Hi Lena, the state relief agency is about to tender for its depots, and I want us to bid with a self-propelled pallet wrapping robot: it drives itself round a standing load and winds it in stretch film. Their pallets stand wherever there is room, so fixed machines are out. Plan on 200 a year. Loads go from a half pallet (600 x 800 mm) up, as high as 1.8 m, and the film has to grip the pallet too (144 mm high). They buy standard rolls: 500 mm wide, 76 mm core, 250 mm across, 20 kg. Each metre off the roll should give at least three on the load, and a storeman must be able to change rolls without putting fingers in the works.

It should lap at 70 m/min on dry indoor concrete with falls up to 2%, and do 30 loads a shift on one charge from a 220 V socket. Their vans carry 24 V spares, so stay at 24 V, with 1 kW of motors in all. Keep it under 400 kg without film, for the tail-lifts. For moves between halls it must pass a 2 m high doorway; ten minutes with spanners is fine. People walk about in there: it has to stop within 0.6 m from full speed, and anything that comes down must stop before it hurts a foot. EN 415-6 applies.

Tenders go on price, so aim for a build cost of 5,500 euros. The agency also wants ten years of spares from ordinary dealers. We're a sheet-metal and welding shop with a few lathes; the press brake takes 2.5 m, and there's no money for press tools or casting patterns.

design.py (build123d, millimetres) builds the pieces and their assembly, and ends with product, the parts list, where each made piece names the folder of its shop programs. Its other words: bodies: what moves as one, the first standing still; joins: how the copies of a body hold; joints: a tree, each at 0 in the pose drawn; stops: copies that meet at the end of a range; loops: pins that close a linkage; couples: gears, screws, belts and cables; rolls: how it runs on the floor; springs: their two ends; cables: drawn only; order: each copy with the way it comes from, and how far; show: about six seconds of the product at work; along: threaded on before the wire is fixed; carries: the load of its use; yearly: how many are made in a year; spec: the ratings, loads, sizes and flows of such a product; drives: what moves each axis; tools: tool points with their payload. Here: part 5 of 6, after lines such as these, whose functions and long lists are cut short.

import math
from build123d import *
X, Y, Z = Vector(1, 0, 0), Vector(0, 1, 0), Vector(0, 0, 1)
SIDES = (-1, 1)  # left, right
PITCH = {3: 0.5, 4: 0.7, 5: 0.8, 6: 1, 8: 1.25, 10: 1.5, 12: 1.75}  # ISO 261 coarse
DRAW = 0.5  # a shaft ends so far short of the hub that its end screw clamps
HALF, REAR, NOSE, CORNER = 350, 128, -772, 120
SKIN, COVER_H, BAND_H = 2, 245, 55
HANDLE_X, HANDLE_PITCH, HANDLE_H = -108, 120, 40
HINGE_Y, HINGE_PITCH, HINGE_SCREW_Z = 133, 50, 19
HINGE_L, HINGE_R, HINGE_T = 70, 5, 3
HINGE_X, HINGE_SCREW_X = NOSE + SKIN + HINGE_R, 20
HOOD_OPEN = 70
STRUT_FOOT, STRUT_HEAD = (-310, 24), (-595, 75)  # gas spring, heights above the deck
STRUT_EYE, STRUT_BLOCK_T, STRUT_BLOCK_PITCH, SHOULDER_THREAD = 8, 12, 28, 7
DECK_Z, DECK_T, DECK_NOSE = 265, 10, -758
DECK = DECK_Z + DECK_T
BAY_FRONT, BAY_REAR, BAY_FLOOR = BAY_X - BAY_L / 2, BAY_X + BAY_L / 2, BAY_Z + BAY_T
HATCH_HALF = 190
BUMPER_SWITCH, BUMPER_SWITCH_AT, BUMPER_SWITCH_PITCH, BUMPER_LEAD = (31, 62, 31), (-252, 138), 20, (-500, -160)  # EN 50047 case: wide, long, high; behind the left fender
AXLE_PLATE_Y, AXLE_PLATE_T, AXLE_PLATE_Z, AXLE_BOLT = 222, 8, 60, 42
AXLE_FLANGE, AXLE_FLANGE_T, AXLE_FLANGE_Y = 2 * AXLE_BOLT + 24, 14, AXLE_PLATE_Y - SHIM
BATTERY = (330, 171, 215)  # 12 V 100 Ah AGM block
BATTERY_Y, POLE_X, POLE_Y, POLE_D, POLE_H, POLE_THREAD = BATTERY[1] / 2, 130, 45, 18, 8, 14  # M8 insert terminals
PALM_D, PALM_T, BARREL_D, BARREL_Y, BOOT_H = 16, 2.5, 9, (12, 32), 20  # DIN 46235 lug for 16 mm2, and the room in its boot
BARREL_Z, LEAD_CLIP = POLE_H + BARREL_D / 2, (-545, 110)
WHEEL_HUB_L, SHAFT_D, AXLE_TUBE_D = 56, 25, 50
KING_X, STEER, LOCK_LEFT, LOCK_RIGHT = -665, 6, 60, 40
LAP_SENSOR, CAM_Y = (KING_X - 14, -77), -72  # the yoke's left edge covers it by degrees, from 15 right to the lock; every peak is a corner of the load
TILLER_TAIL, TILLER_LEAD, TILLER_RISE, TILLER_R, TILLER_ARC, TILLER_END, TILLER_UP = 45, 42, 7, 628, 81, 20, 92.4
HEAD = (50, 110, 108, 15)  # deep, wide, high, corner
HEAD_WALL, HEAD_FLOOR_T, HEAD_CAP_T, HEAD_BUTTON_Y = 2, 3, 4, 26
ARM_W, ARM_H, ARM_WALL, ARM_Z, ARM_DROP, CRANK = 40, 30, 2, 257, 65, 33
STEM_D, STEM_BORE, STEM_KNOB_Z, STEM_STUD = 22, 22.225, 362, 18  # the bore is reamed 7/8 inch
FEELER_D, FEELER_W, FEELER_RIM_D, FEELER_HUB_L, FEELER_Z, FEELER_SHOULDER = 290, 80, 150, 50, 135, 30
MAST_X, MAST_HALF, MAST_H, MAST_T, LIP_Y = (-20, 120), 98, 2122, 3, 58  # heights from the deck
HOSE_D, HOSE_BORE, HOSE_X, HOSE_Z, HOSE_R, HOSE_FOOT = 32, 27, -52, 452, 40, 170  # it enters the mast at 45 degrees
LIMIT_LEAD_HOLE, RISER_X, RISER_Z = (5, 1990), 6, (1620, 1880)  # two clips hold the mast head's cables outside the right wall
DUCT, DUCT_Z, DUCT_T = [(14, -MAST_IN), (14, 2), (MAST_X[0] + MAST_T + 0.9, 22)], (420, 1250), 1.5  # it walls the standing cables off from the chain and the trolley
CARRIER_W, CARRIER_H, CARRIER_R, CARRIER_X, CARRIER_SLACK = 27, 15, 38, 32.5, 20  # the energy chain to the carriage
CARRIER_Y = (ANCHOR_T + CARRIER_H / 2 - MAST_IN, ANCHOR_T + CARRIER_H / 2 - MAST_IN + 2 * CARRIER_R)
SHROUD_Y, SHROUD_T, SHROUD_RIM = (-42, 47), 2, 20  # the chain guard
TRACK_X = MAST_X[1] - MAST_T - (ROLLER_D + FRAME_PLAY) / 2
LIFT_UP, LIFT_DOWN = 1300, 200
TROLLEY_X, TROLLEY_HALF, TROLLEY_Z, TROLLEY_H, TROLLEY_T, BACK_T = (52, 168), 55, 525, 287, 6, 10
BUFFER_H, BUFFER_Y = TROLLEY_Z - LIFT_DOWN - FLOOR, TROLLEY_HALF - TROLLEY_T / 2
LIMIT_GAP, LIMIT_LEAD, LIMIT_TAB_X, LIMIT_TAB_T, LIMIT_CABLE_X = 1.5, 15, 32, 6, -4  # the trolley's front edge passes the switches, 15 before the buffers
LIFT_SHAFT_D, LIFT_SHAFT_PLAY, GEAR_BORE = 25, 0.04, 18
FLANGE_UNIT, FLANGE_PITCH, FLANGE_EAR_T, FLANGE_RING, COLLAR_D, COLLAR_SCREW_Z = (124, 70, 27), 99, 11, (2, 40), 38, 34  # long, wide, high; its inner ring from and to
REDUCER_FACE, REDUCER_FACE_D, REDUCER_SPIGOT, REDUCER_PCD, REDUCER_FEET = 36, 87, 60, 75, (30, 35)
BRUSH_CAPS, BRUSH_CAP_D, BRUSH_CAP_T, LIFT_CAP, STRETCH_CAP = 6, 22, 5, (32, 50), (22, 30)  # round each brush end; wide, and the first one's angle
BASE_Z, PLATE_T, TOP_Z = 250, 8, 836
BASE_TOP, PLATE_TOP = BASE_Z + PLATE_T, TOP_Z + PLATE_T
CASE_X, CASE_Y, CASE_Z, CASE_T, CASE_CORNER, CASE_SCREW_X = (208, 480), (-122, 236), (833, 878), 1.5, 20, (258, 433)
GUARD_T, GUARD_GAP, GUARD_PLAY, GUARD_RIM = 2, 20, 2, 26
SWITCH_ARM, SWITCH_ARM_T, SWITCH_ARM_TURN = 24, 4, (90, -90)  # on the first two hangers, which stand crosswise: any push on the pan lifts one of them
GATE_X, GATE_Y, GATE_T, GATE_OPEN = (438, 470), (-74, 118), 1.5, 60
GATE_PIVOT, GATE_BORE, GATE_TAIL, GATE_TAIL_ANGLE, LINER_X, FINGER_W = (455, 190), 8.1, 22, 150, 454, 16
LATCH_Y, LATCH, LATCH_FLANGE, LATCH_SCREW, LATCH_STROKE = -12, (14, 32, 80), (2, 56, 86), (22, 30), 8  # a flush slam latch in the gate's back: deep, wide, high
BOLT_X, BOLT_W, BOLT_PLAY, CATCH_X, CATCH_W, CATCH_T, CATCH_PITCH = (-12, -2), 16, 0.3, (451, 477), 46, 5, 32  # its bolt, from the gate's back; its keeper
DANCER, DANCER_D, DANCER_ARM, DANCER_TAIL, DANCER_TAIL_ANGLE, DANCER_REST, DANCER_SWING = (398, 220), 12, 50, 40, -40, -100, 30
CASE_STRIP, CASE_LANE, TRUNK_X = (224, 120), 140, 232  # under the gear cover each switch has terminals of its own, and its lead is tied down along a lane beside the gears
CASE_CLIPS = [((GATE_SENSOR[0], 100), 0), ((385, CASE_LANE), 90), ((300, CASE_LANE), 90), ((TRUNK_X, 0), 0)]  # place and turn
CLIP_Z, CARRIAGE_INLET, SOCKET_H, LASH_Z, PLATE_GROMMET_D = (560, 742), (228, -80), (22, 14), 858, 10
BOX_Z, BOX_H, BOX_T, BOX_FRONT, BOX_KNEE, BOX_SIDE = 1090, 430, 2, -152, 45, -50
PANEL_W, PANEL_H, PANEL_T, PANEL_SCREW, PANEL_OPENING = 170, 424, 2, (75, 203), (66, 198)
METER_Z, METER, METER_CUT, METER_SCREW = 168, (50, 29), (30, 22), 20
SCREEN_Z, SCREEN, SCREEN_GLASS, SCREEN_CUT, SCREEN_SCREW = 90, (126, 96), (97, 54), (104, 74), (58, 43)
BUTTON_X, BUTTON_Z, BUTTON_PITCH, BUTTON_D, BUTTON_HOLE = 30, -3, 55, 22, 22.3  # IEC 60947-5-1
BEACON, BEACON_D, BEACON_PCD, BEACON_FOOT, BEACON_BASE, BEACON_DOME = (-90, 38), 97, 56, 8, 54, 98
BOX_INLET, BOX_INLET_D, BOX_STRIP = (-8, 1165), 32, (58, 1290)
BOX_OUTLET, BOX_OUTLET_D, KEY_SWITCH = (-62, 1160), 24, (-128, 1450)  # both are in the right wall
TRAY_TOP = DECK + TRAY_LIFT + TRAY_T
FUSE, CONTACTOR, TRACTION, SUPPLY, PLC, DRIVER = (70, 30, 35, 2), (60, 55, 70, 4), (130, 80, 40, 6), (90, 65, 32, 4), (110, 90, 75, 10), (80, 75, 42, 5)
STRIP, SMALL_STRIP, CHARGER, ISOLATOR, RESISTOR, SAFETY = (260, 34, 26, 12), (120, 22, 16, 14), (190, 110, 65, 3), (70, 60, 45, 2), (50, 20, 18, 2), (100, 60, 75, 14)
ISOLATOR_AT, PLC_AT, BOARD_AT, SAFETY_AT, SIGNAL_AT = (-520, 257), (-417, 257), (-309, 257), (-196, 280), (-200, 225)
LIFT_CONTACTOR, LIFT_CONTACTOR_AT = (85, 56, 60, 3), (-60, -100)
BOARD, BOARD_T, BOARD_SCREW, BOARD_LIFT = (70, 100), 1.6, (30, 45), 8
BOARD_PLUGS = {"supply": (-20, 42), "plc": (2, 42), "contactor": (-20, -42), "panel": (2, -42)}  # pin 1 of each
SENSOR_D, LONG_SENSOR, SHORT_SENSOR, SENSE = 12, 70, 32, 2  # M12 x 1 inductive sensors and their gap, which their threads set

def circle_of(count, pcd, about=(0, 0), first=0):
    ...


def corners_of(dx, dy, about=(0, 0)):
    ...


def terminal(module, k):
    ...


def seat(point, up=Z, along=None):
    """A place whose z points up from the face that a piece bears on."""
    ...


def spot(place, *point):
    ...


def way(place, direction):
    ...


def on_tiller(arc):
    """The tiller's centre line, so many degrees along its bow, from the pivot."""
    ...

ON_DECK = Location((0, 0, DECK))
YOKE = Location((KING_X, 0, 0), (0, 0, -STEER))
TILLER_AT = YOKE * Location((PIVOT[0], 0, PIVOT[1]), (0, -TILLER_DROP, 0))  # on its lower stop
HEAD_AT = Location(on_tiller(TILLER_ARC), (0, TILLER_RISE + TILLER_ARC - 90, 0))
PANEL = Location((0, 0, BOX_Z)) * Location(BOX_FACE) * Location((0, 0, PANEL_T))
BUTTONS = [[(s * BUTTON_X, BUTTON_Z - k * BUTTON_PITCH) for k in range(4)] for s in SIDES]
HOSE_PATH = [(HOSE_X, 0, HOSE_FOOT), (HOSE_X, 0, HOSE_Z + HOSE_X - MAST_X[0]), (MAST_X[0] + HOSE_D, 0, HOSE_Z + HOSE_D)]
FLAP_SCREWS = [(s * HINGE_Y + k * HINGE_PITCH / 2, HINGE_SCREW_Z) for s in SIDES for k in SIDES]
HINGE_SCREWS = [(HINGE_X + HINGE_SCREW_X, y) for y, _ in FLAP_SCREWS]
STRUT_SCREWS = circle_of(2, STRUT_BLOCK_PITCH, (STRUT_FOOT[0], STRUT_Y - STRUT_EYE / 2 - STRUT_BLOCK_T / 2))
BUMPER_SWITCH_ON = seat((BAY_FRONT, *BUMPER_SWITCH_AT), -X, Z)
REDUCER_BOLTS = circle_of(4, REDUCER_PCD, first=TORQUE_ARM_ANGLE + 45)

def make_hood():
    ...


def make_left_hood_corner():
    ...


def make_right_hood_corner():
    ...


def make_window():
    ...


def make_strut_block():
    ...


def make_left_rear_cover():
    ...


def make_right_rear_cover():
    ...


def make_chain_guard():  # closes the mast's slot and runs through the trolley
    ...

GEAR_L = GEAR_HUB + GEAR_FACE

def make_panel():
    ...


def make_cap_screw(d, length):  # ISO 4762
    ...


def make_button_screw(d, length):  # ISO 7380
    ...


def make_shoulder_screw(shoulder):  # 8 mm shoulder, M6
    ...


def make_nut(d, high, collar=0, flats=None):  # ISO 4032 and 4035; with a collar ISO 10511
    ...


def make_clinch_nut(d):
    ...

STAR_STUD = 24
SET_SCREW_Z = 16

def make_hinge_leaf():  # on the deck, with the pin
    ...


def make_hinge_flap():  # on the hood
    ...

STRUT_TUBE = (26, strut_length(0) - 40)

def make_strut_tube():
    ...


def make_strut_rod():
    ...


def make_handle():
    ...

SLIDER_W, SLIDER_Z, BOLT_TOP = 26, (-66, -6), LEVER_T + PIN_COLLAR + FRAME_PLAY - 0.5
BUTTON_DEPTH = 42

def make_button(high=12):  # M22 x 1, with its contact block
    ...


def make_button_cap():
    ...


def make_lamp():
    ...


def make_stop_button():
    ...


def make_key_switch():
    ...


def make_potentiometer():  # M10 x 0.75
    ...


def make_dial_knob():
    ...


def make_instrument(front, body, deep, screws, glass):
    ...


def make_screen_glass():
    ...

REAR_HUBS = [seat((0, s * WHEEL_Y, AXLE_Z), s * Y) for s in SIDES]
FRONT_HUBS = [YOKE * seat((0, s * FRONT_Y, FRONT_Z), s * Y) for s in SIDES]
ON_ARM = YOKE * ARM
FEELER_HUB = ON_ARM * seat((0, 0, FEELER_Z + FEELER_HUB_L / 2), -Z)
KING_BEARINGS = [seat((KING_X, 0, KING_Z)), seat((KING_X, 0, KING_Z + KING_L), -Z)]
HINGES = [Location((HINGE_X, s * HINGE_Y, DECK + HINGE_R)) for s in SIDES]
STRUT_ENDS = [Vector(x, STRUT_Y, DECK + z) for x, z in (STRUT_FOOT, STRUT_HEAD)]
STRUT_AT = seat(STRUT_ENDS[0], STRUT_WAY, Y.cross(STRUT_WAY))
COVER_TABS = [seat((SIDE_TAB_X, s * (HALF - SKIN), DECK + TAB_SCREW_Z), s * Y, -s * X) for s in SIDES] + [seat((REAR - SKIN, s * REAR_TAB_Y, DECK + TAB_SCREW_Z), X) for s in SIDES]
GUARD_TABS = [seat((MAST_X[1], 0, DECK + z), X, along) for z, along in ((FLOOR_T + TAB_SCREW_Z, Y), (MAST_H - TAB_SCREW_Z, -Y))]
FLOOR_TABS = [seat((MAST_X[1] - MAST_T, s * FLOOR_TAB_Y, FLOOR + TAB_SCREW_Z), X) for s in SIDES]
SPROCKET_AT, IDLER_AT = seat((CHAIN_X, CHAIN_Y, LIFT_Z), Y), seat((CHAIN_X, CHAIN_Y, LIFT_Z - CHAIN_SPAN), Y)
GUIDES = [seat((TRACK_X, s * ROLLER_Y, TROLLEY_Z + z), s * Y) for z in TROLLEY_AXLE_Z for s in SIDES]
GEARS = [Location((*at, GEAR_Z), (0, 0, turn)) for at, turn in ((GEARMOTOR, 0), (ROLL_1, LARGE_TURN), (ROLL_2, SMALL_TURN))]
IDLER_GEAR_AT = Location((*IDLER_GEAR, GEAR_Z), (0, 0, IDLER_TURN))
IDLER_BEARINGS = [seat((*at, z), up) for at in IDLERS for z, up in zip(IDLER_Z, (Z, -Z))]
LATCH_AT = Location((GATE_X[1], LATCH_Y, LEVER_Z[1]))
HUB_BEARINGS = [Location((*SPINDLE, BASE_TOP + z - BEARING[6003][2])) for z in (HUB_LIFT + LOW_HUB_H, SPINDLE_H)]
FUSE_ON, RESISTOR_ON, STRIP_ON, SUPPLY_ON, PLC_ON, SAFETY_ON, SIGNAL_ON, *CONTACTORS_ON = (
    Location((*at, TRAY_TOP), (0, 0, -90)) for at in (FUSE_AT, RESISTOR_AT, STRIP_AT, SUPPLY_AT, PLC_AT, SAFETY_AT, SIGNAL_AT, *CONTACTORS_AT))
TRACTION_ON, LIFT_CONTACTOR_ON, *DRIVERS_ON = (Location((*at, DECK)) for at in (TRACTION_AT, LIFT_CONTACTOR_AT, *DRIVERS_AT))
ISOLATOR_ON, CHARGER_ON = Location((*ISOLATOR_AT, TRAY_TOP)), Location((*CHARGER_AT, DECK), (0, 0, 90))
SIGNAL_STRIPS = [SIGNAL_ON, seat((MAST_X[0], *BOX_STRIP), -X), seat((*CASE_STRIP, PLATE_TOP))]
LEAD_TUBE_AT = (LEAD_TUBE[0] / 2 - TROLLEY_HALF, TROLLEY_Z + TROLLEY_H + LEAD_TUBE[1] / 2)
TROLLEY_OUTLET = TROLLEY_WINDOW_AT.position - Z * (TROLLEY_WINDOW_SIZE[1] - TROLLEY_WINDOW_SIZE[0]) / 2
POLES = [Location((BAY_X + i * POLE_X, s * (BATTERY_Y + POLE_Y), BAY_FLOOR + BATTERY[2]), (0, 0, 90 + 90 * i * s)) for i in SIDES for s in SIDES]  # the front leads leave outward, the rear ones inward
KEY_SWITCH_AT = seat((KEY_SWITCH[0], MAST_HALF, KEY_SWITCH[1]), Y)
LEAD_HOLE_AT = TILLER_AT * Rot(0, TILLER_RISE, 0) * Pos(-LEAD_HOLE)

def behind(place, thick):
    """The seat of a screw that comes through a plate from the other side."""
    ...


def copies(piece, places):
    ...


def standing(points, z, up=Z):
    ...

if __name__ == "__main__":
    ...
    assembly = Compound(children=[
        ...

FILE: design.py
        *copies(make_button_screw(4, 10), standing(circle_of(3, BEACON_PCD, BEACON), BOX_Z + BOX_H - BOX_T, -Z)),  # Beacon screw
        PANEL * make_panel(),  # Panel-1
        *copies(make_clinch_nut(4), [behind(PANEL * Pos(*p), PANEL_T + BOX_T) for p in corners_of(*PANEL_SCREW)]),  # Panel nut
        *copies(make_button_screw(4, 6), [PANEL * Pos(*p) for p in corners_of(*PANEL_SCREW)]),  # Panel screw
        PANEL * Pos(0, METER_Z) * make_instrument(METER, METER_CUT, 24, circle_of(2, 2 * METER_SCREW), METER_CUT),  # Battery meter-1
        PANEL * Pos(0, SCREEN_Z) * make_instrument(SCREEN, SCREEN_CUT, 30, corners_of(*SCREEN_SCREW), SCREEN_GLASS),  # Touch screen-1
        PANEL * Pos(0, SCREEN_Z) * make_screen_glass(),  # Touch screen glass-1
        *copies(make_button_screw(3, 6), [behind(PANEL * Pos(*p), PANEL_T) for p in corners_of(*SCREEN_SCREW, (0, SCREEN_Z)) + circle_of(2, 2 * METER_SCREW, (0, METER_Z))]),  # Instrument screw
        PANEL * Pos(*BUTTONS[0][0]) * make_lamp(),  # Ready lamp-1
        *copies(make_button(), [PANEL * Pos(*p) for p in BUTTONS[1][:2]]),  # Green button
        *copies(make_button_cap(), [PANEL * Pos(*p, 8) for p in BUTTONS[1][:2]]),  # Green button cap
        PANEL * Pos(*BUTTONS[1][2]) * make_button(),  # Red button-1
        PANEL * Pos(*BUTTONS[1][2], 8) * make_button_cap(),  # Red button cap-1
        PANEL * Pos(*BUTTONS[1][3]) * make_stop_button(),  # Emergency stop-1
        KEY_SWITCH_AT * make_key_switch(),  # Key switch-1
        *copies(make_nut(BUTTON_D, 5, flats=27), [behind(PANEL * Pos(*p), PANEL_T) for p in BUTTONS[0][:1] + BUTTONS[1]] + [behind(KEY_SWITCH_AT, BOX_T)]),  # Button nut
        *copies(make_potentiometer(), [PANEL * Pos(*p) for p in BUTTONS[0][1:]]),  # Potentiometer
        *copies(make_nut(10, 5), [PANEL * Pos(*p) for p in BUTTONS[0][1:]]),  # Potentiometer nut
        *copies(make_dial_knob(), [PANEL * Pos(*p, 7) for p in BUTTONS[0][1:]]),  # Dial knob

        ON_DECK * make_left_rear_cover(),  # Left rear cover-1
        ON_DECK * make_right_rear_cover(),  # Right rear cover-1
        ON_DECK * make_chain_guard(),  # Chain guard-1
        *copies(make_button_screw(6, 10), [at * Pos(Z=SKIN) for at in COVER_TABS] + [at * Pos(Z=SHROUD_T) for at in GUARD_TABS] + [at * Pos(Z=MAST_T) for at in FLOOR_TABS]),  # Cover screw
        ON_DECK * make_hood(),  # Hood-1
        ON_DECK * make_left_hood_corner(),  # Left hood corner-1
        ON_DECK * make_right_hood_corner(),  # Right hood corner-1
        Location((0, 0, DECK + COVER_H)) * make_window(),  # Window-1
        Location((HANDLE_X, 0, DECK + COVER_H)) * make_handle(),  # Handle-1
        *copies(make_button_screw(6, 12), standing(circle_of(2, HANDLE_PITCH, (HANDLE_X, 0), 90), DECK + COVER_H - SKIN, -Z)),  # Handle screw
        *copies(make_hinge_leaf(), HINGES),  # Hinge leaf
        *copies(make_hinge_flap(), HINGES),  # Hinge flap
        *copies(make_button_screw(5, 16), standing(HINGE_SCREWS, DECK_Z, -Z)),  # Leaf screw
        *copies(make_button_screw(5, 8), [seat((NOSE, y, DECK + z), -X) for y, z in FLAP_SCREWS]),  # Flap screw
        Location((STRUT_FOOT[0], STRUT_SCREWS[0][1], DECK)) * make_strut_block(),  # Strut block-1
        *copies(make_cap_screw(6, 20), standing(STRUT_SCREWS, DECK_Z, -Z)),  # Strut block screw
        STRUT_AT * make_strut_tube(),  # Gas spring tube-1
        STRUT_AT * make_strut_rod(),  # Gas spring rod-1
        *copies(make_shoulder_screw(STRUT_EYE), [seat(end + Y * (s * STRUT_EYE / 2), s * Y) for end, s in zip(STRUT_ENDS, (1, -1))]),  # Strut screw
    ])


GREY, YELLOW, ZINC, DIE_CAST = "#4a4d52 paint", "#e9c41f paint", "zinc steel", "#8e8f8c paint"
S235, S355, DC01, FREE, C45, POM = "mild steel S235", "structural steel S355", "steel DC01", "free-cutting steel 11SMnPb30", "steel C45", "acetal (POM)"
BRIGHT = ("Cover screw", "Wheel screw", "Anchor screw", "Flap screw", "Gear cover screw", "Gearbox screw", "Gearbox nut", "End screw", "Panel screw", "Pole bolt",
          "Clamp bolt", "Clamp stop bolt", "Clamp stop nut", "Foot bolt")


def made(material, finish, *names):
    return {name: {"folder": name.lower().replace(" ", "_"), "material": material, "finish": finish} for name in names}


def standard(size, *names):
    return {name: {"bought": size, **({"finish": ZINC} if name in BRIGHT else {})} for name in names}


def bought(what, finish, grams, *threads):
    return {"bought": what, "finish": finish, "grams": grams, **({"threads": list(threads)} if threads else {})}


def rubber(what, grams):
    return {**bought(what, "black rubber", grams), "material": "rubber"}


def thread(d, start, end, male=False, pitch=None):
    return {"male": male, "d": d, "pitch": pitch or PITCH[d], "from": list(start), "to": list(end)}


def sockets(d, points, start, end):
    return [thread(d, (*p, start), (*p, end)) for p in points]


def stud(d, start, end, pitch=None):
    return thread(d, (0, 0, start), (0, 0, end), True, pitch)


TRANSAXLE = "differential transaxle gearbox 30:1 with DC motor 24 V 500 W 3000 r/min and spring-applied brake 24 V 4 N m"
LIFT_DRIVE = "self-locking worm gearbox size 040 80:1 with DC motor 24 V 250 W 1800 r/min and Hall pulse sensor"
STRETCH_DRIVE = "DC motor 24 V 250 W 1800 r/min with planetary gearbox 10:1 and two-pole 30 A terminal box"
DRIVE_WHEEL, FRONT_WHEEL = "polyurethane drive wheel 250 x 60, iron centre, keyed bore 25", "polyurethane wheel 200 x 50, iron centre, for 6204 bearings"
FEELER_WHEEL, TAPER_BEARING = "pneumatic wheel 290 x 80 on a 6 inch steel rim, for 6203 bearings", "taper roller bearing 30206"
IDLER_SPROCKET, BUTT_HINGE, GAS_SPRING = "idler sprocket 08B-1 17 teeth with ball bearing", "steel hinge 70, leaves 5 thick and tapped M5", "gas spring 150 N, 200 stroke, with eyes"
BEACON_UNIT, TOUCH_SCREEN = "rotating beacon 24 V 5 W, red", "touch screen 4.3 inch 24 V 4 W, with M3 brass inserts"
FLANGE_BEARING = "self-aligning flange bearing unit, bore 25, two holes 99 apart, with locking collar"
SLAM_LATCH = "flush slam latch 56 x 86 with finger cup, its bolt sprung with 10 N"
BUTTON_THREAD = stud(BUTTON_D, 0, -14, 1)

pieces = {
    **made(S235, GREY, "Deck", "Bay tub", "Bay frame", "Outrigger", "Left fender", "Right fender", "Axle plate", "Rear plate", "Mast foot", "Foot lug", "Cover tab", "Spring anchor",
           "Yoke cheek", "Nose plate", "Cross tie", "Arm stub", "Tiller boss", "Head floor", "Tiller head", "Head cap", "Grip",
           "Stem clamp", "Outer arm", "Arm crank", "Inner arm", "Mast", "Mast cap", "Mast floor", "Rail", "Nut bar", "Mast lug", "Stop plate", "Limit tab", "Head plate", "Sling lug",
           "Trolley back", "Trolley side", "Chain bridge", "Chain cheek", "Carrier arm", "Lead tube", "Battery keeper", "Bearing plate"),
    **made(S355, ZINC, "Chain comb"),
    **made(S355, GREY, "Yoke top", "Steering post", "Tiller tube", "Kingpin", "Front axle", "Trolley axle"),
    **made(S235, "black paint", "Left bumper clamp", "Right bumper clamp", "Nip guard"),
    **made(S235, "blackened steel", "Wheel washer", "Roller core"),
    **made(S355, "blackened steel", "Lower journal", "Upper journal"),
    **made(C45, "blackened steel", "Lift shaft", "Tiller pin", "Mast pin", "Feeler stem", "Motor gear", "Large gear", "Idler gear", "Small gear"),
    **made(S235, ZINC, "End washer", "Front spacer", "Feeler spacer", "Battery strap", "Tray spacer", "Tensioner", "Chain clamp", "Strut block", "Tie rod", "Thin tie rod", "Hub spacer",
           "Dancer shaft", "Lower dancer arm", "Upper dancer arm", "Dancer peg", "Carrier anchor", "Switch arm", "Gate catch", "Mast stay", "Torque spacer"),
    **made(FREE, ZINC, "Kingpin housing", "Dust cap", "Idler pin", "Long idler pin", "Dancer anchor", "Spindle", "Gear stub", "Hanger"),
    **made(S235, YELLOW, "Carriage post", "Base plate", "Shelf", "Safety plate", "Gate", "Gate liner", "Gate arm", "Gate peg"),
    **made("aluminium 6061-T6", YELLOW, "Top plate"),
    **made(DC01, YELLOW, "Hood", "Left hood corner", "Right hood corner", "Left rear cover", "Right rear cover", "Gear cover"),
    **made(DC01, GREY, "Control box", "Box floor", "Box lid", "Chain guard", "Cable duct"),
    **made(DC01, "#1e2020 paint", "Panel"),
    **made("galvanised steel DX51D", ZINC, "Electrical tray", "Logic tray", "Axle shim", "Foot shim", "Eye bracket"),
    **made("aluminium 6061-T6", "aluminium", "Bearing housing", "Idler tube"),
    **made(POM, "white plastic", "Guide roller", "Side pad", "Dancer bush", "Lower hub", "Upper hub"),
    **made("acrylic", "#26262e plastic", "Window"),
    **made("rubber NBR", "#6b3d1e rubber", "Roller sleeve"),
    **made("foam", "black rubber", "Battery pad"),
    **made("felt", "grey felt", "Brake washer"),
    **made("spring steel", ZINC, "Steering spring", "Dancer spring", "Brake spring"),
    **made("FR4", "green plastic", "Relay board"),

    **standard("ISO4017 M5x8", "Keeper bolt"), **standard("ISO4017 M6x12", "Reducer bolt"), **standard("ISO4017 M6x16", "Clamp stop bolt"), **standard("ISO4017 M6x20", "Bearing plate bolt"), **standard("ISO4017 M6x25", "Clamp bolt"),
    **standard("ISO4017 M8x16", "Tensioner bolt", "Pole bolt"), **standard("ISO4017 M8x20", "Arm bolt"), **standard("ISO4017 M10x20", "Axle bolt", "Foot bolt", "Flange bolt"),
    **standard("ISO4017 M10x25", "Stay bolt"), **standard("ISO4017 M10x65", "Torque bolt"), **standard("ISO4017 M12x60", "Idler bolt"), **standard("ISO4762 M4x35", "Bumper switch screw"),
    **standard("ISO4762 M5x25", "Housing screw"), **standard("ISO4762 M6x16", "Strap screw"), **standard("ISO4762 M6x20", "Strut block screw"), **standard("ISO4762 M6x25", "Chain screw"),
    **standard("ISO4762 M6x40", "Tray screw"), **standard("ISO4762 M8x16", "Shelf screw"), **standard("ISO4762 M8x20", "Wheel screw", "Kingpin housing screw", "Lashing screw"), **standard("ISO4762 M10x16", "Post screw"),
    **standard("ISO7380 M3x6", "Board screw", "Instrument screw"), **standard("ISO7380 M3x16", "Eye screw"), **standard("ISO7380 M4x6", "Panel screw", "Carrier screw"),
    **standard("ISO7380 M4x8", "Module screw", "Gear cover screw", "Anchor screw", "Latch screw"), **standard("ISO7380 M4x10", "Clip screw", "Terminal screw", "Beacon screw"), **standard("ISO7380 M4x12", "Charger screw", "Driver screw", "Catch screw"),
    **standard("ISO7380 M5x8", "Box screw", "Flap screw"), **standard("ISO7380 M5x10", "Earth screw", "Eye bracket screw"), **standard("ISO7380 M5x12", "Arm pin screw"), **standard("ISO7380 M5x16", "Plate pin screw", "Leaf screw", "Nip guard screw"),
    **standard("ISO7380 M6x10", "Cover screw", "Hanger screw"), **standard("ISO7380 M6x12", "End screw", "Handle screw"), **standard("ISO7380 M6x20", "Thin rod screw"), **standard("ISO7380 M6x30", "Gearbox screw"), **standard("ISO7380 M8x20", "Rod screw"),
    **standard("ISO4026 M6x6", "Collar screw"), **standard("ISO4026 M6x10", "Sprocket screw"), **standard("ISO4032 M10", "Stay nut"),
    **standard("ISO4032 M6", "Clamp stop nut", "Gearbox nut"), **standard("ISO4032 M8", "Lashing nut"), **standard("ISO4035 M10x0.75", "Potentiometer nut"), **standard("ISO4035 M12x1", "Sensor nut"),
    **standard("ISO7040 M12", "Idler nut"), **standard("ISO10511 M20x1.5", "Kingpin nut"), **standard("ISO7089 M8", "Pole washer"), **standard("ISO7089 M10", "Foot washer", "Post washer"), **standard("ISO7089 M12", "Idler washer"),
    **standard("CLINCH M3", "Eye nut"), **standard("CLINCH M4", "Tray nut", "Terminal nut", "Clip nut", "Panel nut", "Latch nut"), **standard("CLINCH M5", "Box nut", "Earth nut"), **standard("CLINCH M6", "Bearing plate nut", "Fender nut"), **standard("STANDOFF M3x10", "Board stand-off"),
    **standard("BEARING 6204", "Front bearing inner", "Front bearing outer", "Shaft bearing inner", "Shaft bearing outer"), **standard("BEARING 6203", "Feeler bearing inner", "Feeler bearing outer"),
    **standard("BEARING 6201", "Guide bearing inner", "Guide bearing outer"), **standard("BEARING 6003", "Hub bearing inner", "Hub bearing outer", "Gear bearing inner", "Gear bearing outer"), **standard("BEARING 608", "Idler bearing inner", "Idler bearing outer"),

    "Transaxle": bought(TRANSAXLE, "aluminium", 7500, *[thread(10, (x, s * AXLE_FLANGE_Y, z), (x, s * (AXLE_FLANGE_Y - AXLE_FLANGE_T), z)) for s in SIDES for x, z in corners_of(AXLE_BOLT, AXLE_BOLT)]),
    "Drive motor": bought(TRANSAXLE, "black paint", 4800), "Drive brake": bought(TRANSAXLE, ZINC, 800),
    "Half shaft": bought(TRANSAXLE, "steel", 1250, *sockets(8, [(0, 0)], WHEEL_HUB_L - DRAW, WHEEL_HUB_L - DRAW - 22)),
    "Drive wheel": bought(DRIVE_WHEEL, "#1c1c1e paint", 7200), "Drive tread": bought(DRIVE_WHEEL, "#b3201e rubber", 580),
    "Front wheel": bought(FRONT_WHEEL, "#1c1c1e paint", 3900), "Front tread": bought(FRONT_WHEEL, "#b3201e rubber", 380),
    "Feeler rim": bought(FEELER_WHEEL, "#2f7fc0 paint", 700), "Feeler tyre": bought(FEELER_WHEEL, "black rubber", 950),
    "Taper cup": bought(TAPER_BEARING, "steel", 70), "Taper cone": bought(TAPER_BEARING, "steel", 160),
    "Wheel key": bought("parallel key DIN 6885 A 8 x 7 x 40", "steel", 17), "Sprocket key": bought("parallel key DIN 6885 A 8 x 7 x 25", "steel", 10),
    "Reducer key": bought("parallel key DIN 6885 A 6 x 6 x 40", "steel", 11), "Gear key": bought("parallel key DIN 6885 A 6 x 6 x 18", "steel", 5),
    "Tiller bush": bought("wrapped bronze bush 12 x 14 x 15", "bronze", 5), "Pad shim": bought("shim ring DIN 988 12 x 18 x 2", "steel", 2),
    "Wheel lock washer": bought("wedge-lock washer pair DIN 25201 M8", ZINC, 2), "End lock washer": bought("wedge-lock washer pair DIN 25201 M6", ZINC, 1), "Earth washer": bought("toothed lock washer DIN 6798 M5", ZINC, 0.3),
    "Tiller buffer": {**bought("polyurethane buffer 30 x 12, M6 stud", "#c8783c rubber", 18, stud(6, 0, -6)), "material": "rubber"},  # cast polyurethane on a steel stud
    "Steering buffer": {**bought("polyurethane buffer 50 x 25, M8 stud", "#c8783c rubber", 75, stud(8, 0, -10)), "material": "rubber"},  # as the tiller's
    "Lift buffer": {**bought("rubber buffer 30 x 40, M8 stud", "black rubber", 45, stud(8, 0, -8)), "material": "rubber"},  # its stud is steel
    "Stem knob": bought("tapered knob 50, M10", "black plastic", 70, *sockets(10, [(0, 0)], 0, STEM_STUD + 3)),
    "Star knob": bought("star knob 42, M8 x 24", "black plastic", 35, stud(8, 0, -STAR_STUD)),
    "Lift reducer": bought(LIFT_DRIVE, "#1f4f96 paint", 2100, *[thread(6, (x, s * REDUCER_FACE, z), (x, s * (REDUCER_FACE - 10), z)) for s in SIDES for x, z in REDUCER_BOLTS]), "Lift reducer shaft": bought(LIFT_DRIVE, "steel", 400),
    "Torque arm": bought("torque arm 100 with rubber bush, for a size 040 worm gearbox", "#1f4f96 paint", 230),
    "Flange bearing": bought(FLANGE_BEARING, "#1c1c1e paint", 480), "Flange bearing ring": bought(FLANGE_BEARING, "steel", 130, thread(6, (0, COLLAR_D / 2, COLLAR_SCREW_Z), (0, LIFT_SHAFT_D / 2, COLLAR_SCREW_Z))),
    "Lift motor": bought(LIFT_DRIVE, "#27324c paint", 3050), "Lift motor shield": bought(LIFT_DRIVE, DIE_CAST, 250), "Lift motor end": bought(LIFT_DRIVE, DIE_CAST, 400), "Lift motor cap": bought(LIFT_DRIVE, "black plastic", 4),
    "Sprocket": bought("sprocket 08B-1 17 teeth, keyed bore 25", "blackened steel", 350, thread(6, (0, 24, SET_SCREW_Z), (0, LIFT_SHAFT_D / 2, SET_SCREW_Z))),
    "Idler sprocket": bought(IDLER_SPROCKET, ZINC, 240), "Idler sprocket hub": bought(IDLER_SPROCKET, "steel", 80),
    "Chain": bought("roller chain 08B-1, 324 links", "blackened steel", 2850),
    "Stretch gearbox": bought(STRETCH_DRIVE, "black paint", 2100), "Stretch motor cap": bought(STRETCH_DRIVE, "black plastic", 3),
    "Stretch motor": bought(STRETCH_DRIVE, "#1f2a48 paint", 3600), "Stretch motor end": bought(STRETCH_DRIVE, DIE_CAST, 450), "Stretch motor box": bought(STRETCH_DRIVE, "black plastic", 40),
    "Stretch motor shaft": bought(STRETCH_DRIVE, "steel", 180, *sockets(6, [(0, 0)], GEAR_L - DRAW, GEAR_L - DRAW - 16)),
    "Strut screw": bought("shoulder screw 8 x 8, M6 with a locking patch", "blackened steel", 9, stud(6, -8, -8 - SHOULDER_THREAD)),
    "Mast grommet": rubber("rubber grommet 16 x 3", 2), "Lid grommet": rubber("rubber grommet 16 x 2", 2), "Tiller grommet": rubber("rubber grommet 12 x 2", 1), "Plate grommet": rubber("rubber grommet 10 x 8", 1),
    "Large deck grommet": rubber("rubber grommet 44 x 10", 9), "Inlet grommet": rubber("rubber grommet 32 x 3", 4), "Outlet grommet": rubber("rubber grommet 24 x 2", 3), "Trolley grommet": rubber("oblong rubber grommet 20 x 40 x 6", 3),
    "Small deck grommet": rubber("rubber grommet 16 x 10", 3),
    "Pole boot": rubber("rubber boot for an M8 battery terminal", 8), "Battery lug": bought("crimp lug DIN 46235, 16 mm2, M8", "copper", 10),
    "Carrier end": bought("end bracket with strain relief, of an energy chain 15 x 27, R38, 950 long", "black plastic", 10),
    "Carriage socket": bought("circular connector M20, 12 poles, keyed", "black plastic", 40, stud(20, 0, SOCKET_H[1], 1.5)),
    "Socket nut": bought("lock nut M20 x 1.5", "brass", 6, thread(20, (0, 0, 0), (0, 0, 4), pitch=1.5)),
    "Gate latch": bought(SLAM_LATCH, "black plastic", 45), "Gate latch bolt": bought(SLAM_LATCH, ZINC, 70),
    "Cable clip": bought("cable tie mount", "black plastic", 3), "Hose": {**rubber("flexible cable conduit 32", 40), "tube": HOSE_D},
    "Handle": bought("bridge handle 120 with M6 brass inserts", "black plastic", 60, *sockets(6, circle_of(2, HANDLE_PITCH, first=90), 0, 14)),
    "Hinge leaf": bought(BUTT_HINGE, ZINC, 75, *sockets(5, circle_of(2, HINGE_PITCH, (HINGE_SCREW_X, 0), 90), -HINGE_R, 0)),
    "Hinge flap": bought(BUTT_HINGE, ZINC, 60, *[thread(5, (-HINGE_R, *at), (0, *at)) for at in circle_of(2, HINGE_PITCH, (0, HINGE_SCREW_Z - HINGE_R))]),
    "Gas spring tube": bought(GAS_SPRING, "black paint", 170), "Gas spring rod": bought(GAS_SPRING, "chrome", 95),

    "Battery": bought("AGM battery 12 V 100 Ah, with handles and M8 terminals", "black plastic", 30000, *sockets(8, [(s * POLE_X, POLE_Y) for s in SIDES], BATTERY[2] + POLE_H, BATTERY[2] + POLE_H - POLE_THREAD)),
    "Charger": bought("battery charger 220 V 50 Hz to 24 V 15 A, with fused IEC inlet and drive-inhibit contact", "aluminium", 2400),
    "Main fuse": bought("fuse 80 A in its covered holder", "black plastic", 120), "Battery isolator": bought("battery isolator switch 24 V 250 A, lockable", "#c0281e plastic", 300),
    "Contactor": bought("DC contactor 24 V 150 A with mirror contact", "black plastic", 450), "Precharge resistor": bought("resistor 10 ohm 50 W in an aluminium case", "aluminium", 40),
    "Safety controller": bought("configurable safety controller 24 V 5 W, eight two-channel inputs, monitored reset, feedback loop, seven safety contacts of 4 A", "#e9c41f plastic", 450),
    "Lift contactor": bought("reversing DC contactor 24 V 80 A, two changeover poles with mirror contacts", "black plastic", 600),
    "Bumper switch": bought("slack-cord safety switch 24 V, two contacts that open as its cord slackens", "#c0281e plastic", 130),
    "Traction controller": bought("traction controller 24 V 70 A with brake output and enable input", "aluminium", 550), "Motor driver": bought("DC motor driver 24 V 30 A with current limit and enable input", "aluminium", 300),
    "Logic supply": bought("DC converter 24 V to 24 V 60 W, fused, with an enable input", "aluminium", 260), "PLC": bought("PLC 24 V 6 W, 16 inputs, 12 outputs, 8 analog inputs, 3 analog outputs", "#d8d6cc plastic", 450),
    "Power terminals": bought("plug-in power distribution block 12 way 100 A, with slow fuses of 25, 25, 20 and 5 A", "grey plastic", 380), "Signal terminals": bought("plug-in terminal strip, two tiers of 14, 15 A", "grey plastic", 60),
    "Long sensor": bought("analog inductive sensor M12 x 70, 24 V, 0 to 6 mm", "chrome", 35, stud(SENSOR_D, 0, LONG_SENSOR, 1)),
    "Short sensor": bought("analog inductive sensor M12 x 32, 24 V, 0 to 6 mm", "chrome", 20, stud(SENSOR_D, 0, SHORT_SENSOR, 1)),
    "Limit switch": bought("inductive switch M12 x 32, 24 V, 4 mm, normally closed", "chrome", 20, stud(SENSOR_D, 0, SHORT_SENSOR, 1)),
    "Safety switch": bought("inductive safety switch M12 x 32, 24 V, 3 mm, two outputs", "chrome", 20, stud(SENSOR_D, 0, SHORT_SENSOR, 1)),
    "Key switch": bought("key switch 22 mm, off and on", "chrome", 60, BUTTON_THREAD),
    "Photo-eye": bought("photoelectric sensor 24 V with background suppression, set to 0.8 m", "black plastic", 20),
    "Beacon base": bought(BEACON_UNIT, "#e4e2da plastic", 220, *sockets(4, circle_of(3, BEACON_PCD), 0, 10)), "Beacon dome": bought(BEACON_UNIT, "#e01b1b plastic", 90),
    "Battery meter": bought("battery charge meter 24 V, with M3 brass inserts", "#3a3030 plastic", 30, *sockets(3, circle_of(2, 2 * METER_SCREW), 0, 4.5)),
    "Touch screen": bought(TOUCH_SCREEN, "#77797a plastic", 260, *sockets(3, corners_of(*SCREEN_SCREW), 0, 4.5)), "Touch screen glass": bought(TOUCH_SCREEN, "#d5d8da plastic", 20),
    "Ready lamp": bought("pilot lamp 22 mm 24 V, green", "#3fae5a plastic", 25, BUTTON_THREAD),
    "Green button": bought("push button 22 mm, green", "chrome", 45, BUTTON_THREAD), "Green button cap": bought("push button 22 mm, green", "#1f9e78 plastic", 2),
    "Red button": bought("push button 22 mm, red", "chrome", 45, BUTTON_THREAD), "Red button cap": bought("push button 22 mm, red", "#d0392e plastic", 2),
    "Travel button": bought("steel push button 22 mm", "chrome", 45, BUTTON_THREAD), "Travel button cap": bought("steel push button 22 mm", "chrome", 6),
    "Emergency stop": bought("emergency stop button 22 mm, two opening contacts", "#a8342a plastic", 60, BUTTON_THREAD),
    "Button nut": bought("panel nut M22 x 1", "black plastic", 3, thread(BUTTON_D, (0, 0, 0), (0, 0, 5), pitch=1)),
    "Potentiometer": bought("potentiometer 10 k, 6 mm knurled shaft", ZINC, 25, stud(10, -PANEL_T, 6, 0.75)), "Dial knob": bought("push-on knob 17 for a 6 mm knurled shaft", "aluminium", 6),
}
pieces["Deck"]["threads"] = [thread(SENSOR_D, (*LAP_SENSOR, 0), (*LAP_SENSOR, -DECK_T), pitch=1)]
pieces["Limit tab"]["threads"] = [thread(SENSOR_D, (0, BUFFER_Y, 0), (-LIMIT_TAB_T, BUFFER_Y, 0), pitch=1)]
pieces["Switch arm"]["threads"] = [thread(SENSOR_D, (SWITCH_ARM, 0, 0), (SWITCH_ARM, 0, SWITCH_ARM_T), pitch=1)]


def of(name, *numbers):
    """Copies of one piece, by their numbers."""
    return [f"{name}-{n}" for n in numbers]


def every(name, count, first=1):
    return of(name, *range(first, first + count))


def one(*names, number=1):
    """The copy with that number of each piece."""
    return [f"{name}-{number}" for name in names]


def joined(how, base, others):
    return [[other, base, how] for other in others]


def paired(how, first, second):
    return [[a, b, how] for a, b in zip(first, second)]


WHEEL_END, SHAFT_END = ("Wheel washer", "Wheel lock washer", "Wheel screw"), ("End washer", "End lock washer", "End screw")
FEELER_ARM = one("Stem clamp", "Outer arm", "Arm crank", "Inner arm")
bodies = {
    "chassis": ["Deck-1"],
    **{f"{side} drive wheel": one("Half shaft", "Wheel key", "Drive wheel", "Drive tread", *WHEEL_END, number=n) for n, side in ((1, "left"), (2, "right"))},
    "yoke": one("Yoke top", "Nose plate", "Kingpin", "Dust cap", "Kingpin nut", "Steering post", "Front axle", "Arm stub", "Tiller buffer", "Tiller pin") + FEELER_ARM
    + [c for name in ("Yoke cheek", "Cross tie", "Taper cone", "Front spacer", "Arm bolt") for c in every(name, 2)] + every("Front bearing inner", 4)
    + one(*WHEEL_END, number=3) + one(*WHEEL_END, number=4) + one(*SHAFT_END, number=5),
    **{f"{side} front wheel": one("Front wheel", "Front tread", number=n) + every("Front bearing outer", 2, 2 * n - 1) for n, side in ((1, "left"), (2, "right"))},
    "tiller": one("Tiller tube", "Tiller boss", "Tiller grommet", "Head floor", "Tiller head", "Head cap") + [c for name in ("Tiller bush", "Grip", "Travel button", "Travel button cap") for c in every(name, 2)],
    "star knob": ["Star knob-1"],

    "feeler stem": one("Feeler stem", "Stem knob", "Feeler spacer") + every("Feeler bearing inner", 2) + one(*WHEEL_END, number=5),
    "feeler wheel": one("Feeler rim", "Feeler tyre") + every("Feeler bearing outer", 2),
    "hood": one("Hood", "Left hood corner", "Right hood corner", "Window", "Handle") + every("Handle screw", 2) + every("Hinge flap", 2) + every("Flap screw", 4) + ["Cover tab-5", "Strut screw-2"],
    "strut tube": ["Gas spring tube-1"],
    "strut rod": ["Gas spring rod-1"],
    "lift shaft": one("Lift shaft", "Lift reducer shaft", "Reducer key", "Sprocket key", "Sprocket", "Sprocket screw") + every("Flange bearing ring", 2) + every("Collar screw", 2) + one(*SHAFT_END, number=7),
    "idler sprocket": ["Idler sprocket-1"],
    "carriage": one("Trolley back", "Chain bridge", "Chain clamp", "Chain comb", "Carrier arm", "Lead tube", "Trolley grommet", "Carriage post", "Base plate", "Shelf", "Top plate", "Tie rod", "Thin tie rod",
                    "Stretch gearbox", "Stretch motor", "Stretch motor end", "Stretch motor box", "Gear stub", "Gear bearing inner", "Gate catch", "Dancer anchor", "Dancer spring", "Short sensor", "Safety switch",
                    "Spindle", "Hub spacer", "Brake washer", "Carriage socket", "Socket nut", "Lashing screw", "Gear cover", "Photo-eye", "Eye bracket", "Eye bracket screw")
    + one("Signal terminals", "Earth washer", "Earth screw", number=3) + of("Terminal screw", 5, 6) + every("Cable clip", len(CASE_CLIPS), 7) + every("Clip screw", len(CASE_CLIPS), 7)
    + one(*SHAFT_END, number=4) + of("Idler pin", 7, 8) + of("Idler bearing inner", 7, 8) + of("Sensor nut", 4, 5) + ["Carrier end-2"] + of("Carrier screw", 3, 4)
    + [c for name, count in (("Trolley side", 2), ("Trolley axle", 2), ("Chain cheek", 2), ("Chain screw", 4), ("Guide bearing inner", 4), ("Pad shim", 4), ("Side pad", 4), ("Post washer", 4), ("Post screw", 4), ("Shelf screw", 2),
                             ("Rod screw", 4), ("Thin rod screw", 2), ("Bearing housing", 4), ("Housing screw", 16), ("Shaft bearing outer", 4), ("Gearbox screw", 4), ("Gearbox nut", 4), ("Long idler pin", 2), ("Plate pin screw", 4),
                             ("Catch screw", 2), ("Dancer bush", 2), ("Hub bearing inner", 2), ("Lashing nut", 2), ("Cable clip", 2), ("Clip nut", 2), ("Clip screw", 2), ("Gear cover screw", 4), ("Plate grommet", 3),
                             ("Nip guard", 2), ("Nip guard screw", 2), ("Eye nut", 2), ("Eye screw", 2), ("Stretch motor cap", BRUSH_CAPS)) for c in every(name, count)],
    **{f"guide roller {n}": one("Guide roller", "Guide bearing outer", number=n) for n in (1, 2, 3, 4)},
    "motor gear": one("Stretch motor shaft", "Motor gear", "Gear key", *SHAFT_END),
    **{f"{which} roller": one("Roller core", "Roller sleeve", "Lower journal", "Upper journal", number=n) + of("Shaft bearing inner", n, n + 2) + [gear] + one("Gear key", *SHAFT_END, number=n + 1)
       for n, which, gear in ((1, "first", "Large gear-1"), (2, "second", "Small gear-1"))},
    "idler gear": one("Idler gear", "Gear bearing outer"),
    "gate": one("Gate", "Gate liner", "Gate peg", "Gate latch", "Earth nut") + every("Gate arm", 2) + one("Earth washer", "Earth screw", number=2)
    + [c for name in ("Idler pin", "Arm pin screw", "Idler bearing inner", "Latch nut", "Latch screw") for c in every(name, 4)],
    "latch": ["Gate latch bolt-1"],
    "dancer": one("Dancer shaft", "Lower dancer arm", "Upper dancer arm", "Dancer peg") + of("Idler pin", 5, 6) + of("Arm pin screw", 5, 6) + of("Idler bearing inner", 5, 6),
    **{f"{which} idler": [f"Idler tube-{n}"] + every("Idler bearing outer", 2, 2 * n - 1) for n, which in enumerate(("middle", "gate", "dancer", "exit"), 1)},
    "lower hub": ["Lower hub-1", "Hub bearing outer-1", "Brake spring-1"],
    "upper hub": ["Upper hub-1", "Hub bearing outer-2"],
    "safety plate": ["Safety plate-1"] + every("Hanger", 4) + every("Hanger screw", 6) + every("Switch arm", 2) + of("Safety switch", 2, 3) + of("Sensor nut", 6, 7),
}

# Screws without a lock washer, lock nut or locking patch get a medium thread locker on the running gear, the mast and the carriage; it is not listed as a join
joins = [  # the welds are MIG fillets, but for the hood's and the control box's corners, which are TIG
    *joined("weld", "Deck-1", one("Bay tub", "Outrigger", "Rear plate", "Mast foot", "Spring anchor") + every("Axle plate", 2) + every("Cover tab", 4)), *joined("weld", "Mast foot-1", every("Foot lug", 2)),
    *joined("weld", "Bay tub-1", every("Bay frame", 2) + every("Axle plate", 2) + one("Left fender", "Right fender")),
    *joined("weld", "Rear plate-1", every("Axle plate", 2)),
    *joined("weld", "Yoke top-1", every("Yoke cheek", 2) + one("Nose plate", "Kingpin", "Steering post", "Arm stub")),
    *[j for cheek in every("Yoke cheek", 2) for j in joined("weld", cheek, every("Cross tie", 2) + ["Front axle-1"])],
    *joined("weld", "Tiller tube-1", one("Tiller boss", "Head floor") + every("Grip", 2)),
    *joined("weld", "Tiller head-1", one("Head floor", "Head cap") + every("Grip", 2)),
    *paired("weld", FEELER_ARM, FEELER_ARM[1:]),
    *joined("weld", "Mast-1", one("Mast cap", "Stop plate", "Head plate", "Sling lug", "Cable duct") + every("Rail", 2) + every("Nut bar", 2) + every("Limit tab", 2) + every("Mast lug", 2)),
    ["Cover tab-7", "Mast cap-1", "weld"], *joined("weld", "Mast floor-1", of("Cover tab", 6, 8, 9)),
    *[j for side in every("Trolley side", 2) for j in joined("weld", side, one("Trolley back", "Chain bridge") + every("Trolley axle", 2))],
    *joined("weld", "Chain bridge-1", every("Chain cheek", 2) + ["Carrier arm-1"]), ["Lead tube-1", "Trolley side-1", "weld"], ["Chain comb-1", "Chain clamp-1", "weld"],
    *joined("weld", "Carriage post-1", one("Base plate", "Shelf")),
    *joined("weld", "Gate-1", every("Gate arm", 2) + ["Gate liner-1"]), *joined("weld", "Gate liner-1", every("Gate arm", 2)), ["Gate peg-1", "Gate arm-2", "weld"],
    *joined("weld", "Dancer shaft-1", one("Lower dancer arm", "Upper dancer arm")), ["Dancer peg-1", "Upper dancer arm-1", "weld"],
    *joined("weld", "Control box-1", one("Box floor", "Box lid")),
    *joined("weld", "Hood-1", one("Left hood corner", "Right hood corner") + ["Cover tab-5"]),
    ["Window-1", "Hood-1", "glue"],  # the pane presses on a 1 mm foam tape that takes up its expansion; the tape is drawn without thickness
    ["Battery pad-1", "Battery strap-1", "glue"], ["Brake washer-1", "Base plate-1", "glue"], *paired("overmould", every("Roller sleeve", 2), every("Roller core", 2)),
    *paired("press", every("Lower journal", 2) + every("Upper journal", 2), every("Roller core", 2) * 2), ["Gear bearing inner-1", "Gear stub-1", "press"], ["Gear bearing outer-1", "Idler gear-1", "press"],
    *joined("press", "Kingpin housing-1", every("Taper cup", 2)), *joined("press", "Tiller boss-1", every("Tiller bush", 2)),
    ["Hose-1", "Mast-1", "press"], *paired("press", every("Pole boot", 4), of("Battery", 1, 2, 1, 2)),  # pushed on by hand and held by the rubber's own grip
    *paired("press", every("Front bearing outer", 4), of("Front wheel", 1, 1, 2, 2)), *joined("press", "Feeler rim-1", every("Feeler bearing outer", 2)),
    *paired("press", every("Guide bearing outer", 4), every("Guide roller", 4)), *paired("press", every("Guide bearing inner", 4) + every("Side pad", 4), of("Trolley axle", 1, 1, 2, 2) * 2),
    *paired("press", every("Shaft bearing inner", 4), every("Lower journal", 2) + every("Upper journal", 2)),
    *paired("press", every("Idler bearing outer", 8), of("Idler tube", 1, 1, 2, 2, 3, 3, 4, 4)), *paired("press", every("Idler bearing inner", 8), every("Idler pin", 6) + every("Long idler pin", 2)),
    ["Hub bearing outer-2", "Upper hub-1", "press"], *paired("press", every("Dancer bush", 2), one("Base plate", "Top plate")), ["Dancer anchor-1", "Top plate-1", "press"],
    *paired("press", every("Dial knob", 3), every("Potentiometer", 3)),
    # Self-clinching nuts and stand-offs: the sheet flows into their undercut and knurl, which are drawn plain
    *paired("press", every("Fender nut", 5), of("Left fender", 1, 1, 1) + of("Right fender", 1, 1)), *joined("press", "Control box-1", every("Panel nut", 4)),
    *joined("press", "Gate-1", ["Earth nut-1"] + every("Latch nut", 4)), *joined("press", "Eye bracket-1", every("Eye nut", 2)), *joined("press", "Carriage post-1", every("Clip nut", 2)),
    *joined("press", "Mast-1", every("Bearing plate nut", 4) + every("Box nut", 4) + every("Terminal nut", 2) + of("Clip nut", 3, 4)),
    *joined("press", "Electrical tray-1", every("Tray nut", 12)), *joined("press", "Logic tray-1", every("Board stand-off", 4) + every("Tray nut", 8, 13)),
]


def joint(name, kind, on, moves, place, **more):
    """A joint along the z of a place."""
    return {"name": name, "type": kind, "on": on, "moves": moves, "at": list(place.position), "axis": list(way(place, Z)), **more}


def runs_free(body, on, place):
    return joint(body, "hinge", on, body, place)


STEM_DOWN, STEM_UP = ARM_Z + ARM_H / 2 - STEM_KNOB_Z, ARM_Z - ARM_H / 2 - FEELER_Z - FEELER_W / 2
joints = [
    runs_free("left drive wheel", "chassis", REAR_HUBS[0]), runs_free("right drive wheel", "chassis", REAR_HUBS[1]),
    joint("steering", "hinge", "chassis", "yoke", KING_BEARINGS[0], range=[STEER - LOCK_RIGHT, STEER + LOCK_LEFT], holds_by="load"),
    runs_free("left front wheel", "yoke", FRONT_HUBS[0]), runs_free("right front wheel", "yoke", FRONT_HUBS[1]),
    # It is raised for wrapping, which steers only to the right; raised, it would meet the hood 4 degrees before the left lock, so it is lowered to steer by hand
    joint("tiller", "hinge", "yoke", "tiller", TILLER_AT * seat((0, 0, 0), Y), range=[0, TILLER_UP], holds_by="hand"),  # its weight keeps it on either stop: it passes centre at 69 degrees
    joint("star knob", "screw", "yoke", "star knob", ON_ARM * seat((0, -ARM_W / 2, ARM_Z), -Y), pitch=PITCH[8], range=[0, 8 * 360], comes_out=True),
    joint("feeler height", "slide", "yoke", "feeler stem", ON_ARM * Pos(Z=ARM_Z), range=[STEM_DOWN, STEM_UP], after={"star knob": 180}, holds_by=["Star knob-1", "Feeler stem-1"]),
    runs_free("feeler wheel", "feeler stem", FEELER_HUB),
    # Its weight keeps it shut, and the gas spring's push keeps it open; nothing locks
    joint("hood", "hinge", "chassis", "hood", seat((HINGE_X, 0, DECK + HINGE_R), -Y), range=[0, HOOD_OPEN], holds_by=["Gas spring tube-1", "Gas spring rod-1"]),
    runs_free("strut tube", "chassis", seat(STRUT_ENDS[0], Y)), joint("strut rod", "slide", "strut tube", "strut rod", STRUT_AT * Pos(Z=STRUT_TUBE[1])),
    joint("lift", "slide", "chassis", "carriage", Location((TRACK_X, 0, TROLLEY_Z + TROLLEY_H / 2)), range=[-LIFT_DOWN, LIFT_UP]),  # from buffer to buffer; the limit switches stop it 15 short of each
    runs_free("lift shaft", "chassis", SPROCKET_AT), runs_free("idler sprocket", "chassis", IDLER_AT),
    *[runs_free(f"guide roller {n}", "carriage", at) for n, at in enumerate(GUIDES, 1)],
    joint("stretch", "hinge", "carriage", "motor gear", GEARS[0]), runs_free("first roller", "carriage", GEARS[1]), runs_free("idler gear", "carriage", IDLER_GEAR_AT), runs_free("second roller", "carriage", GEARS[2]),
    joint("gate", "hinge", "carriage", "gate", Location((*GATE_PIVOT, BASE_TOP)), range=[0, GATE_OPEN], after={"latch": LATCH_STROKE}, holds_by=["Gate latch bolt-1", "Gate catch-1"]),  # open, it stays where it is put
    joint("latch", "slide", "gate", "latch", LATCH_AT * seat((sum(BOLT_X) / 2, 0, sum(SLIDER_Z) / 2), -Z), range=[0, LATCH_STROKE], holds_by=["Gate latch-1", "Gate latch bolt-1"]),
    joint("dancer", "hinge", "carriage", "dancer", Location((*DANCER, BASE_TOP)), range=[0, DANCER_SWING], holds_by="load"),
    runs_free("middle idler", "gate", IDLER_BEARINGS[0]), runs_free("gate idler", "gate", IDLER_BEARINGS[2]), runs_free("dancer idler", "dancer", IDLER_BEARINGS[4]), runs_free("exit idler", "carriage", IDLER_BEARINGS[6]),
    joint("lower hub", "hinge", "carriage", "lower hub", HUB_BEARINGS[0], holds_by=["Lower hub-1", "Brake washer-1"]), runs_free("upper hub", "carriage", HUB_BEARINGS[1]),
    joint("safety plate", "slide", "carriage", "safety plate", Location((sum(CASE_X) / 2, 0, BASE_Z - GUARD_GAP)), range=[0, GUARD_GAP], holds_by="load"),  # it hangs by its weight, and may also tilt on its four hangers
]

stops = [{"joint": name, "at": at, "between": [a, b]} for name, at, a, b in (
    ("steering", STEER - LOCK_RIGHT, "Arm stub-1", "Steering buffer-1"), ("steering", STEER + LOCK_LEFT, "Steering post-1", "Deck-1"),
    ("tiller", 0, "Tiller tube-1", "Cross tie-2"), ("tiller", TILLER_UP, "Tiller tube-1", "Tiller buffer-1"),
    ("star knob", 0, "Star knob-1", "Feeler stem-1"), ("feeler height", STEM_DOWN, "Stem knob-1", "Stem clamp-1"), ("feeler height", STEM_UP, "Feeler tyre-1", "Outer arm-1"),
    ("hood", 0, "Hood-1", "Deck-1"), ("hood", HOOD_OPEN, "Gas spring rod-1", "Gas spring tube-1"),
    ("lift", -LIFT_DOWN, "Trolley side-1", "Lift buffer-1"), ("lift", LIFT_UP, "Trolley side-2", "Lift buffer-3"),
    ("gate", 0, "Gate arm-2", "Bearing housing-3"), ("gate", GATE_OPEN, "Gate peg-1", "Top plate-1"), ("latch", 0, "Gate latch bolt-1", "Gate latch-1"), ("latch", LATCH_STROKE, "Gate latch bolt-1", "Gate latch-1"),
    ("dancer", 0, "Dancer peg-1", "Top plate-1"), ("dancer", DANCER_SWING, "Dancer peg-1", "Top plate-1"),
    ("safety plate", 0, "Hanger-1", "Base plate-1"), ("safety plate", GUARD_GAP, "Safety plate-1", "Base plate-1"))]


def cable(d, *runs, finish="black rubber"):
    """A run is a body and the corners on it. Each corner is rounded to four diameters, or to its own fourth number, as far as its legs allow."""
    corners = [(run[0], Vector(*tuple(c)[:3]), (*c, 4 * d)[3]) for run in runs for c in run[1:]]
    legs = [b[1] - a[1] for a, b in zip(corners, corners[1:])]
    backs = [0, *(c[2] * math.tan(math.radians(a.get_angle(b) / 2)) for c, a, b in zip(corners[1:], legs, legs[1:])), 0]
    room = [min(1, leg.length / max(a + b, 1e-6)) for leg, a, b in zip(legs, backs, backs[1:])]
    through = [(corners[0][0], corners[0][1], legs[0])]
    for k, (body, at, _) in enumerate(corners[1:-1], 1):
        back = backs[k] * min(room[k - 1], room[k])
        through += [(body, at - legs[k - 1].normalized() * back, legs[k - 1]), (body, at + legs[k].normalized() * back, legs[k])]
    through.append((corners[-1][0], corners[-1][1], legs[-1]))
    apart = [p for p, before in zip(through, [None, *through]) if before is None or (p[1] - before[1]).length > 0.5]
    return {"d": d, "finish": finish, "through": [[body, [round(v, 2) for v in at], [round(v, 4) for v in heading.normalized()]] for body, at, heading in apart]}


def beside(corners, shift):
    """The corners of a cable that lies beside these all the way, and starts so far off."""
    points = [Vector(*tuple(c)[:3]) for c in corners]
    moved_to = [points[0] + shift]
    for a, b, c, corner in zip(points, points[1:], points[2:], corners[1:]):
        before, after = (b - a).normalized(), (c - b).normalized()
        mitre = shift - before * shift.dot(before + after) / before.dot(before + after)
        shift = mitre - after * mitre.dot(after)
        moved_to.append((*(b + mitre), *tuple(corner)[3:]))
    return [*moved_to, points[-1] + shift]


def terminals(module, place):
    return [spot(place, *terminal(module, k)) for k in range(module[3])]


def over(a, level):
    """Up from a terminal to the level at which its cable crosses the modules."""
    return [Vector(a), Vector(*tuple(a)[:2], level)]


def jumper(d, a, b, level, *by, finish="black rubber"):
    return cable(d, ["chassis", *over(a, level), *[(*p, level) for p in by], *over(b, level)[::-1]], finish=finish)


def battery_lead(side, end, level, finish="black rubber"):
    """From a front pole's lug, up inside the hatch's edge, to a terminal."""
    lug = LUG_ENDS[side > 0]
    return cable(9, ["chassis", lug, *over((lug.X, side * HATCH_HALF, lug.Z), level), *over(end, level)[::-1]], finish=finish)


def up_the_hose(a, level, u, v, lane, *by):
    """From a terminal through the hose, at (u, v) from its middle, to where the cable turns into its lane in the duct."""
    x, z, mouth = HOSE_X + u, DECK + HOSE_PATH[1][2] - u * math.tan(math.pi / 8), MAST_X[0] + MAST_T
    return [*over(a, level), *[(*p, level) for p in by], (x, v, level), (x, v, z, HOSE_R - u), (mouth, v, z + mouth - x), (*lane, z + lane[0] - x)]


def into_the_box(lane, drop, x):
    """From its lane through the inlet, so far under its middle, and on to x."""
    return [(*lane, BOX_INLET[1] - drop), (x, lane[1], BOX_INLET[1] - drop)]


def up_the_mast(x, off, drop):
    """Out of the box's side, so far under its outlet's middle, and up through both clips on the right wall."""
    outlet, riser = (BOX_OUTLET[0], MAST_HALF + 32 + 3 * drop), (RISER_X + x, MAST_HALF + off)
    return [(outlet[0], MAST_HALF - 14, BOX_OUTLET[1] - drop), (*outlet, BOX_OUTLET[1] - drop), (*outlet, BOX_OUTLET[1] + 80), (*riser, BOX_OUTLET[1] + 300), (*riser, RISER_Z[1] + 20)]


def carriage_cable(a, level, u, v, k, *by):
    """One of three that lie side by side over the duct's top, in the energy chain and in the lead tube, and then together in a conduit."""
    (left, right), (tube_y, tube_z), top = CARRIER_Y, LEAD_TUBE_AT, DUCT_Z[1] + 40
    fixed = [(DUCT_LANE, left, DUCT_Z[1] - 300), (DUCT_LANE, left, top, 20), (CARRIER_X, left, top, 20)]
    moving = [*CARRIER_BEND, (CARRIER_X, right, tube_z - 78), (CARRIER_X, tube_y, tube_z - 35), (CARRIER_X, tube_y, tube_z, 20), (TROLLEY_OUTLET.X, tube_y, tube_z, 17),
              (TROLLEY_OUTLET.X, right, tube_z), (TROLLEY_OUTLET.X, right, TROLLEY_OUTLET.Z), TROLLEY_OUTLET + Y * 20]
    row = beside(fixed + moving, X * CARRIER_ROW[k])
    return ["chassis", *up_the_hose(a, level, u, v, (u / 2 - 5, v), *by), *row[:len(fixed)]], ["carriage", *row[len(fixed):], *beside(CONDUIT, (X * 3.3).rotate(Axis.Y, 120 * k))]


def past_the_plc(end, level):
    """From in front of the battery hatch, behind the logic tray's terminals, to one of them."""
    return [(*RIGHT_FRONT, level), (end.X - 10, BACK_LANE, level), *over(end, level)[::-1]]


def tiller_lead(s, end, level):
    y, head = 2 * s, TILLER_AT * HEAD_AT
    hole, outside = (spot(LEAD_HOLE_AT, 0, y, z) for z in (0, 32))
    bow = [(*spot(TILLER_AT, *(on_tiller(arc) + Y * y)), TILLER_R) for arc in range(TILLER_ARC - 5, 0, -10)]
    return cable(3, ["tiller", *(spot(head, 0, v, z) for v, z in ((s * HEAD_BUTTON_Y, HEAD[2] + HEAD_CAP_T - BUTTON_DEPTH), (s * HEAD_BUTTON_Y, 56), (y, 32))), *bow, spot(TILLER_AT, *(on_tiller(0) + Y * y)), hole, outside],
                 ["yoke", spot(YOKE, -120, y, 165), spot(YOKE, 0, y, 165)], ["chassis", (*spot(YOKE, 0, y, level), 30), *past_the_plc(end, level)])


def panel_lead(at, deep, k):
    back, end = spot(PANEL, *at, -deep), box_strip[k]
    return cable(3, ["chassis", back, back - way(PANEL, Z) * 16, end - X * 26, end])


def to_case_strip(d, k, *runs, lane=None, finish="black rubber"):
    """Ends under the gear cover, at one terminal; with a lane, so far beside the middle of the last tie mount."""
    end = case_strip[k]
    tied = [] if lane is None else [(CASE_CLIPS[2][0][0] - 20, CASE_LANE + lane, TIED_Z)]
    return cable(d, *runs, ["carriage", *tied, (end.X + 22, end.Y, LEAD_Z), (end.X, end.Y, LEAD_Z), end], finish=finish)


RED, ORANGE, LIGHT_GREY, LEAD_Z, TIED_Z = "#c0281e rubber", "#d9962b rubber", "#b9bbbd rubber", CASE_Z[1] - 4, PLATE_TOP + 8
fuse, resistor, power, supply, isolator, plc, safety, signal, box_strip, case_strip, traction, charger, lift_contactor, first, second, stretch_driver, lift_driver = (terminals(*unit) for unit in (
    (FUSE, FUSE_ON), (RESISTOR, RESISTOR_ON), (STRIP, STRIP_ON), (SUPPLY, SUPPLY_ON), (ISOLATOR, ISOLATOR_ON), (PLC, PLC_ON), (SAFETY, SAFETY_ON), *[(SMALL_STRIP, at) for at in SIGNAL_STRIPS],
    (TRACTION, TRACTION_ON), (CHARGER, CHARGER_ON), (LIFT_CONTACTOR, LIFT_CONTACTOR_ON), *[(CONTACTOR, at) for at in CONTACTORS_ON], *[(DRIVER, at) for at in DRIVERS_ON]))
board = {name: Vector(BOARD_AT[0] + x, BOARD_AT[1] + y, TRAY_TOP + BOARD_LIFT + BOARD_T + 12) for name, (x, y) in BOARD_PLUGS.items()}
LUG_ENDS = [spot(at, 0, BARREL_Y[1], BARREL_Z) for at in POLES]
LEFT_REAR, RIGHT_REAR = ((BAY_REAR + 20, s * HATCH_HALF) for s in SIDES)  # what crosses the machine passes behind the battery hatch
RIGHT_FRONT, BACK_LANE, BUMPER_END = (BAY_FRONT - 5, 250), 290, spot(BUMPER_SWITCH_ON, 0, BUMPER_SWITCH[1] / 2 + 18, BUMPER_SWITCH[2] / 2)
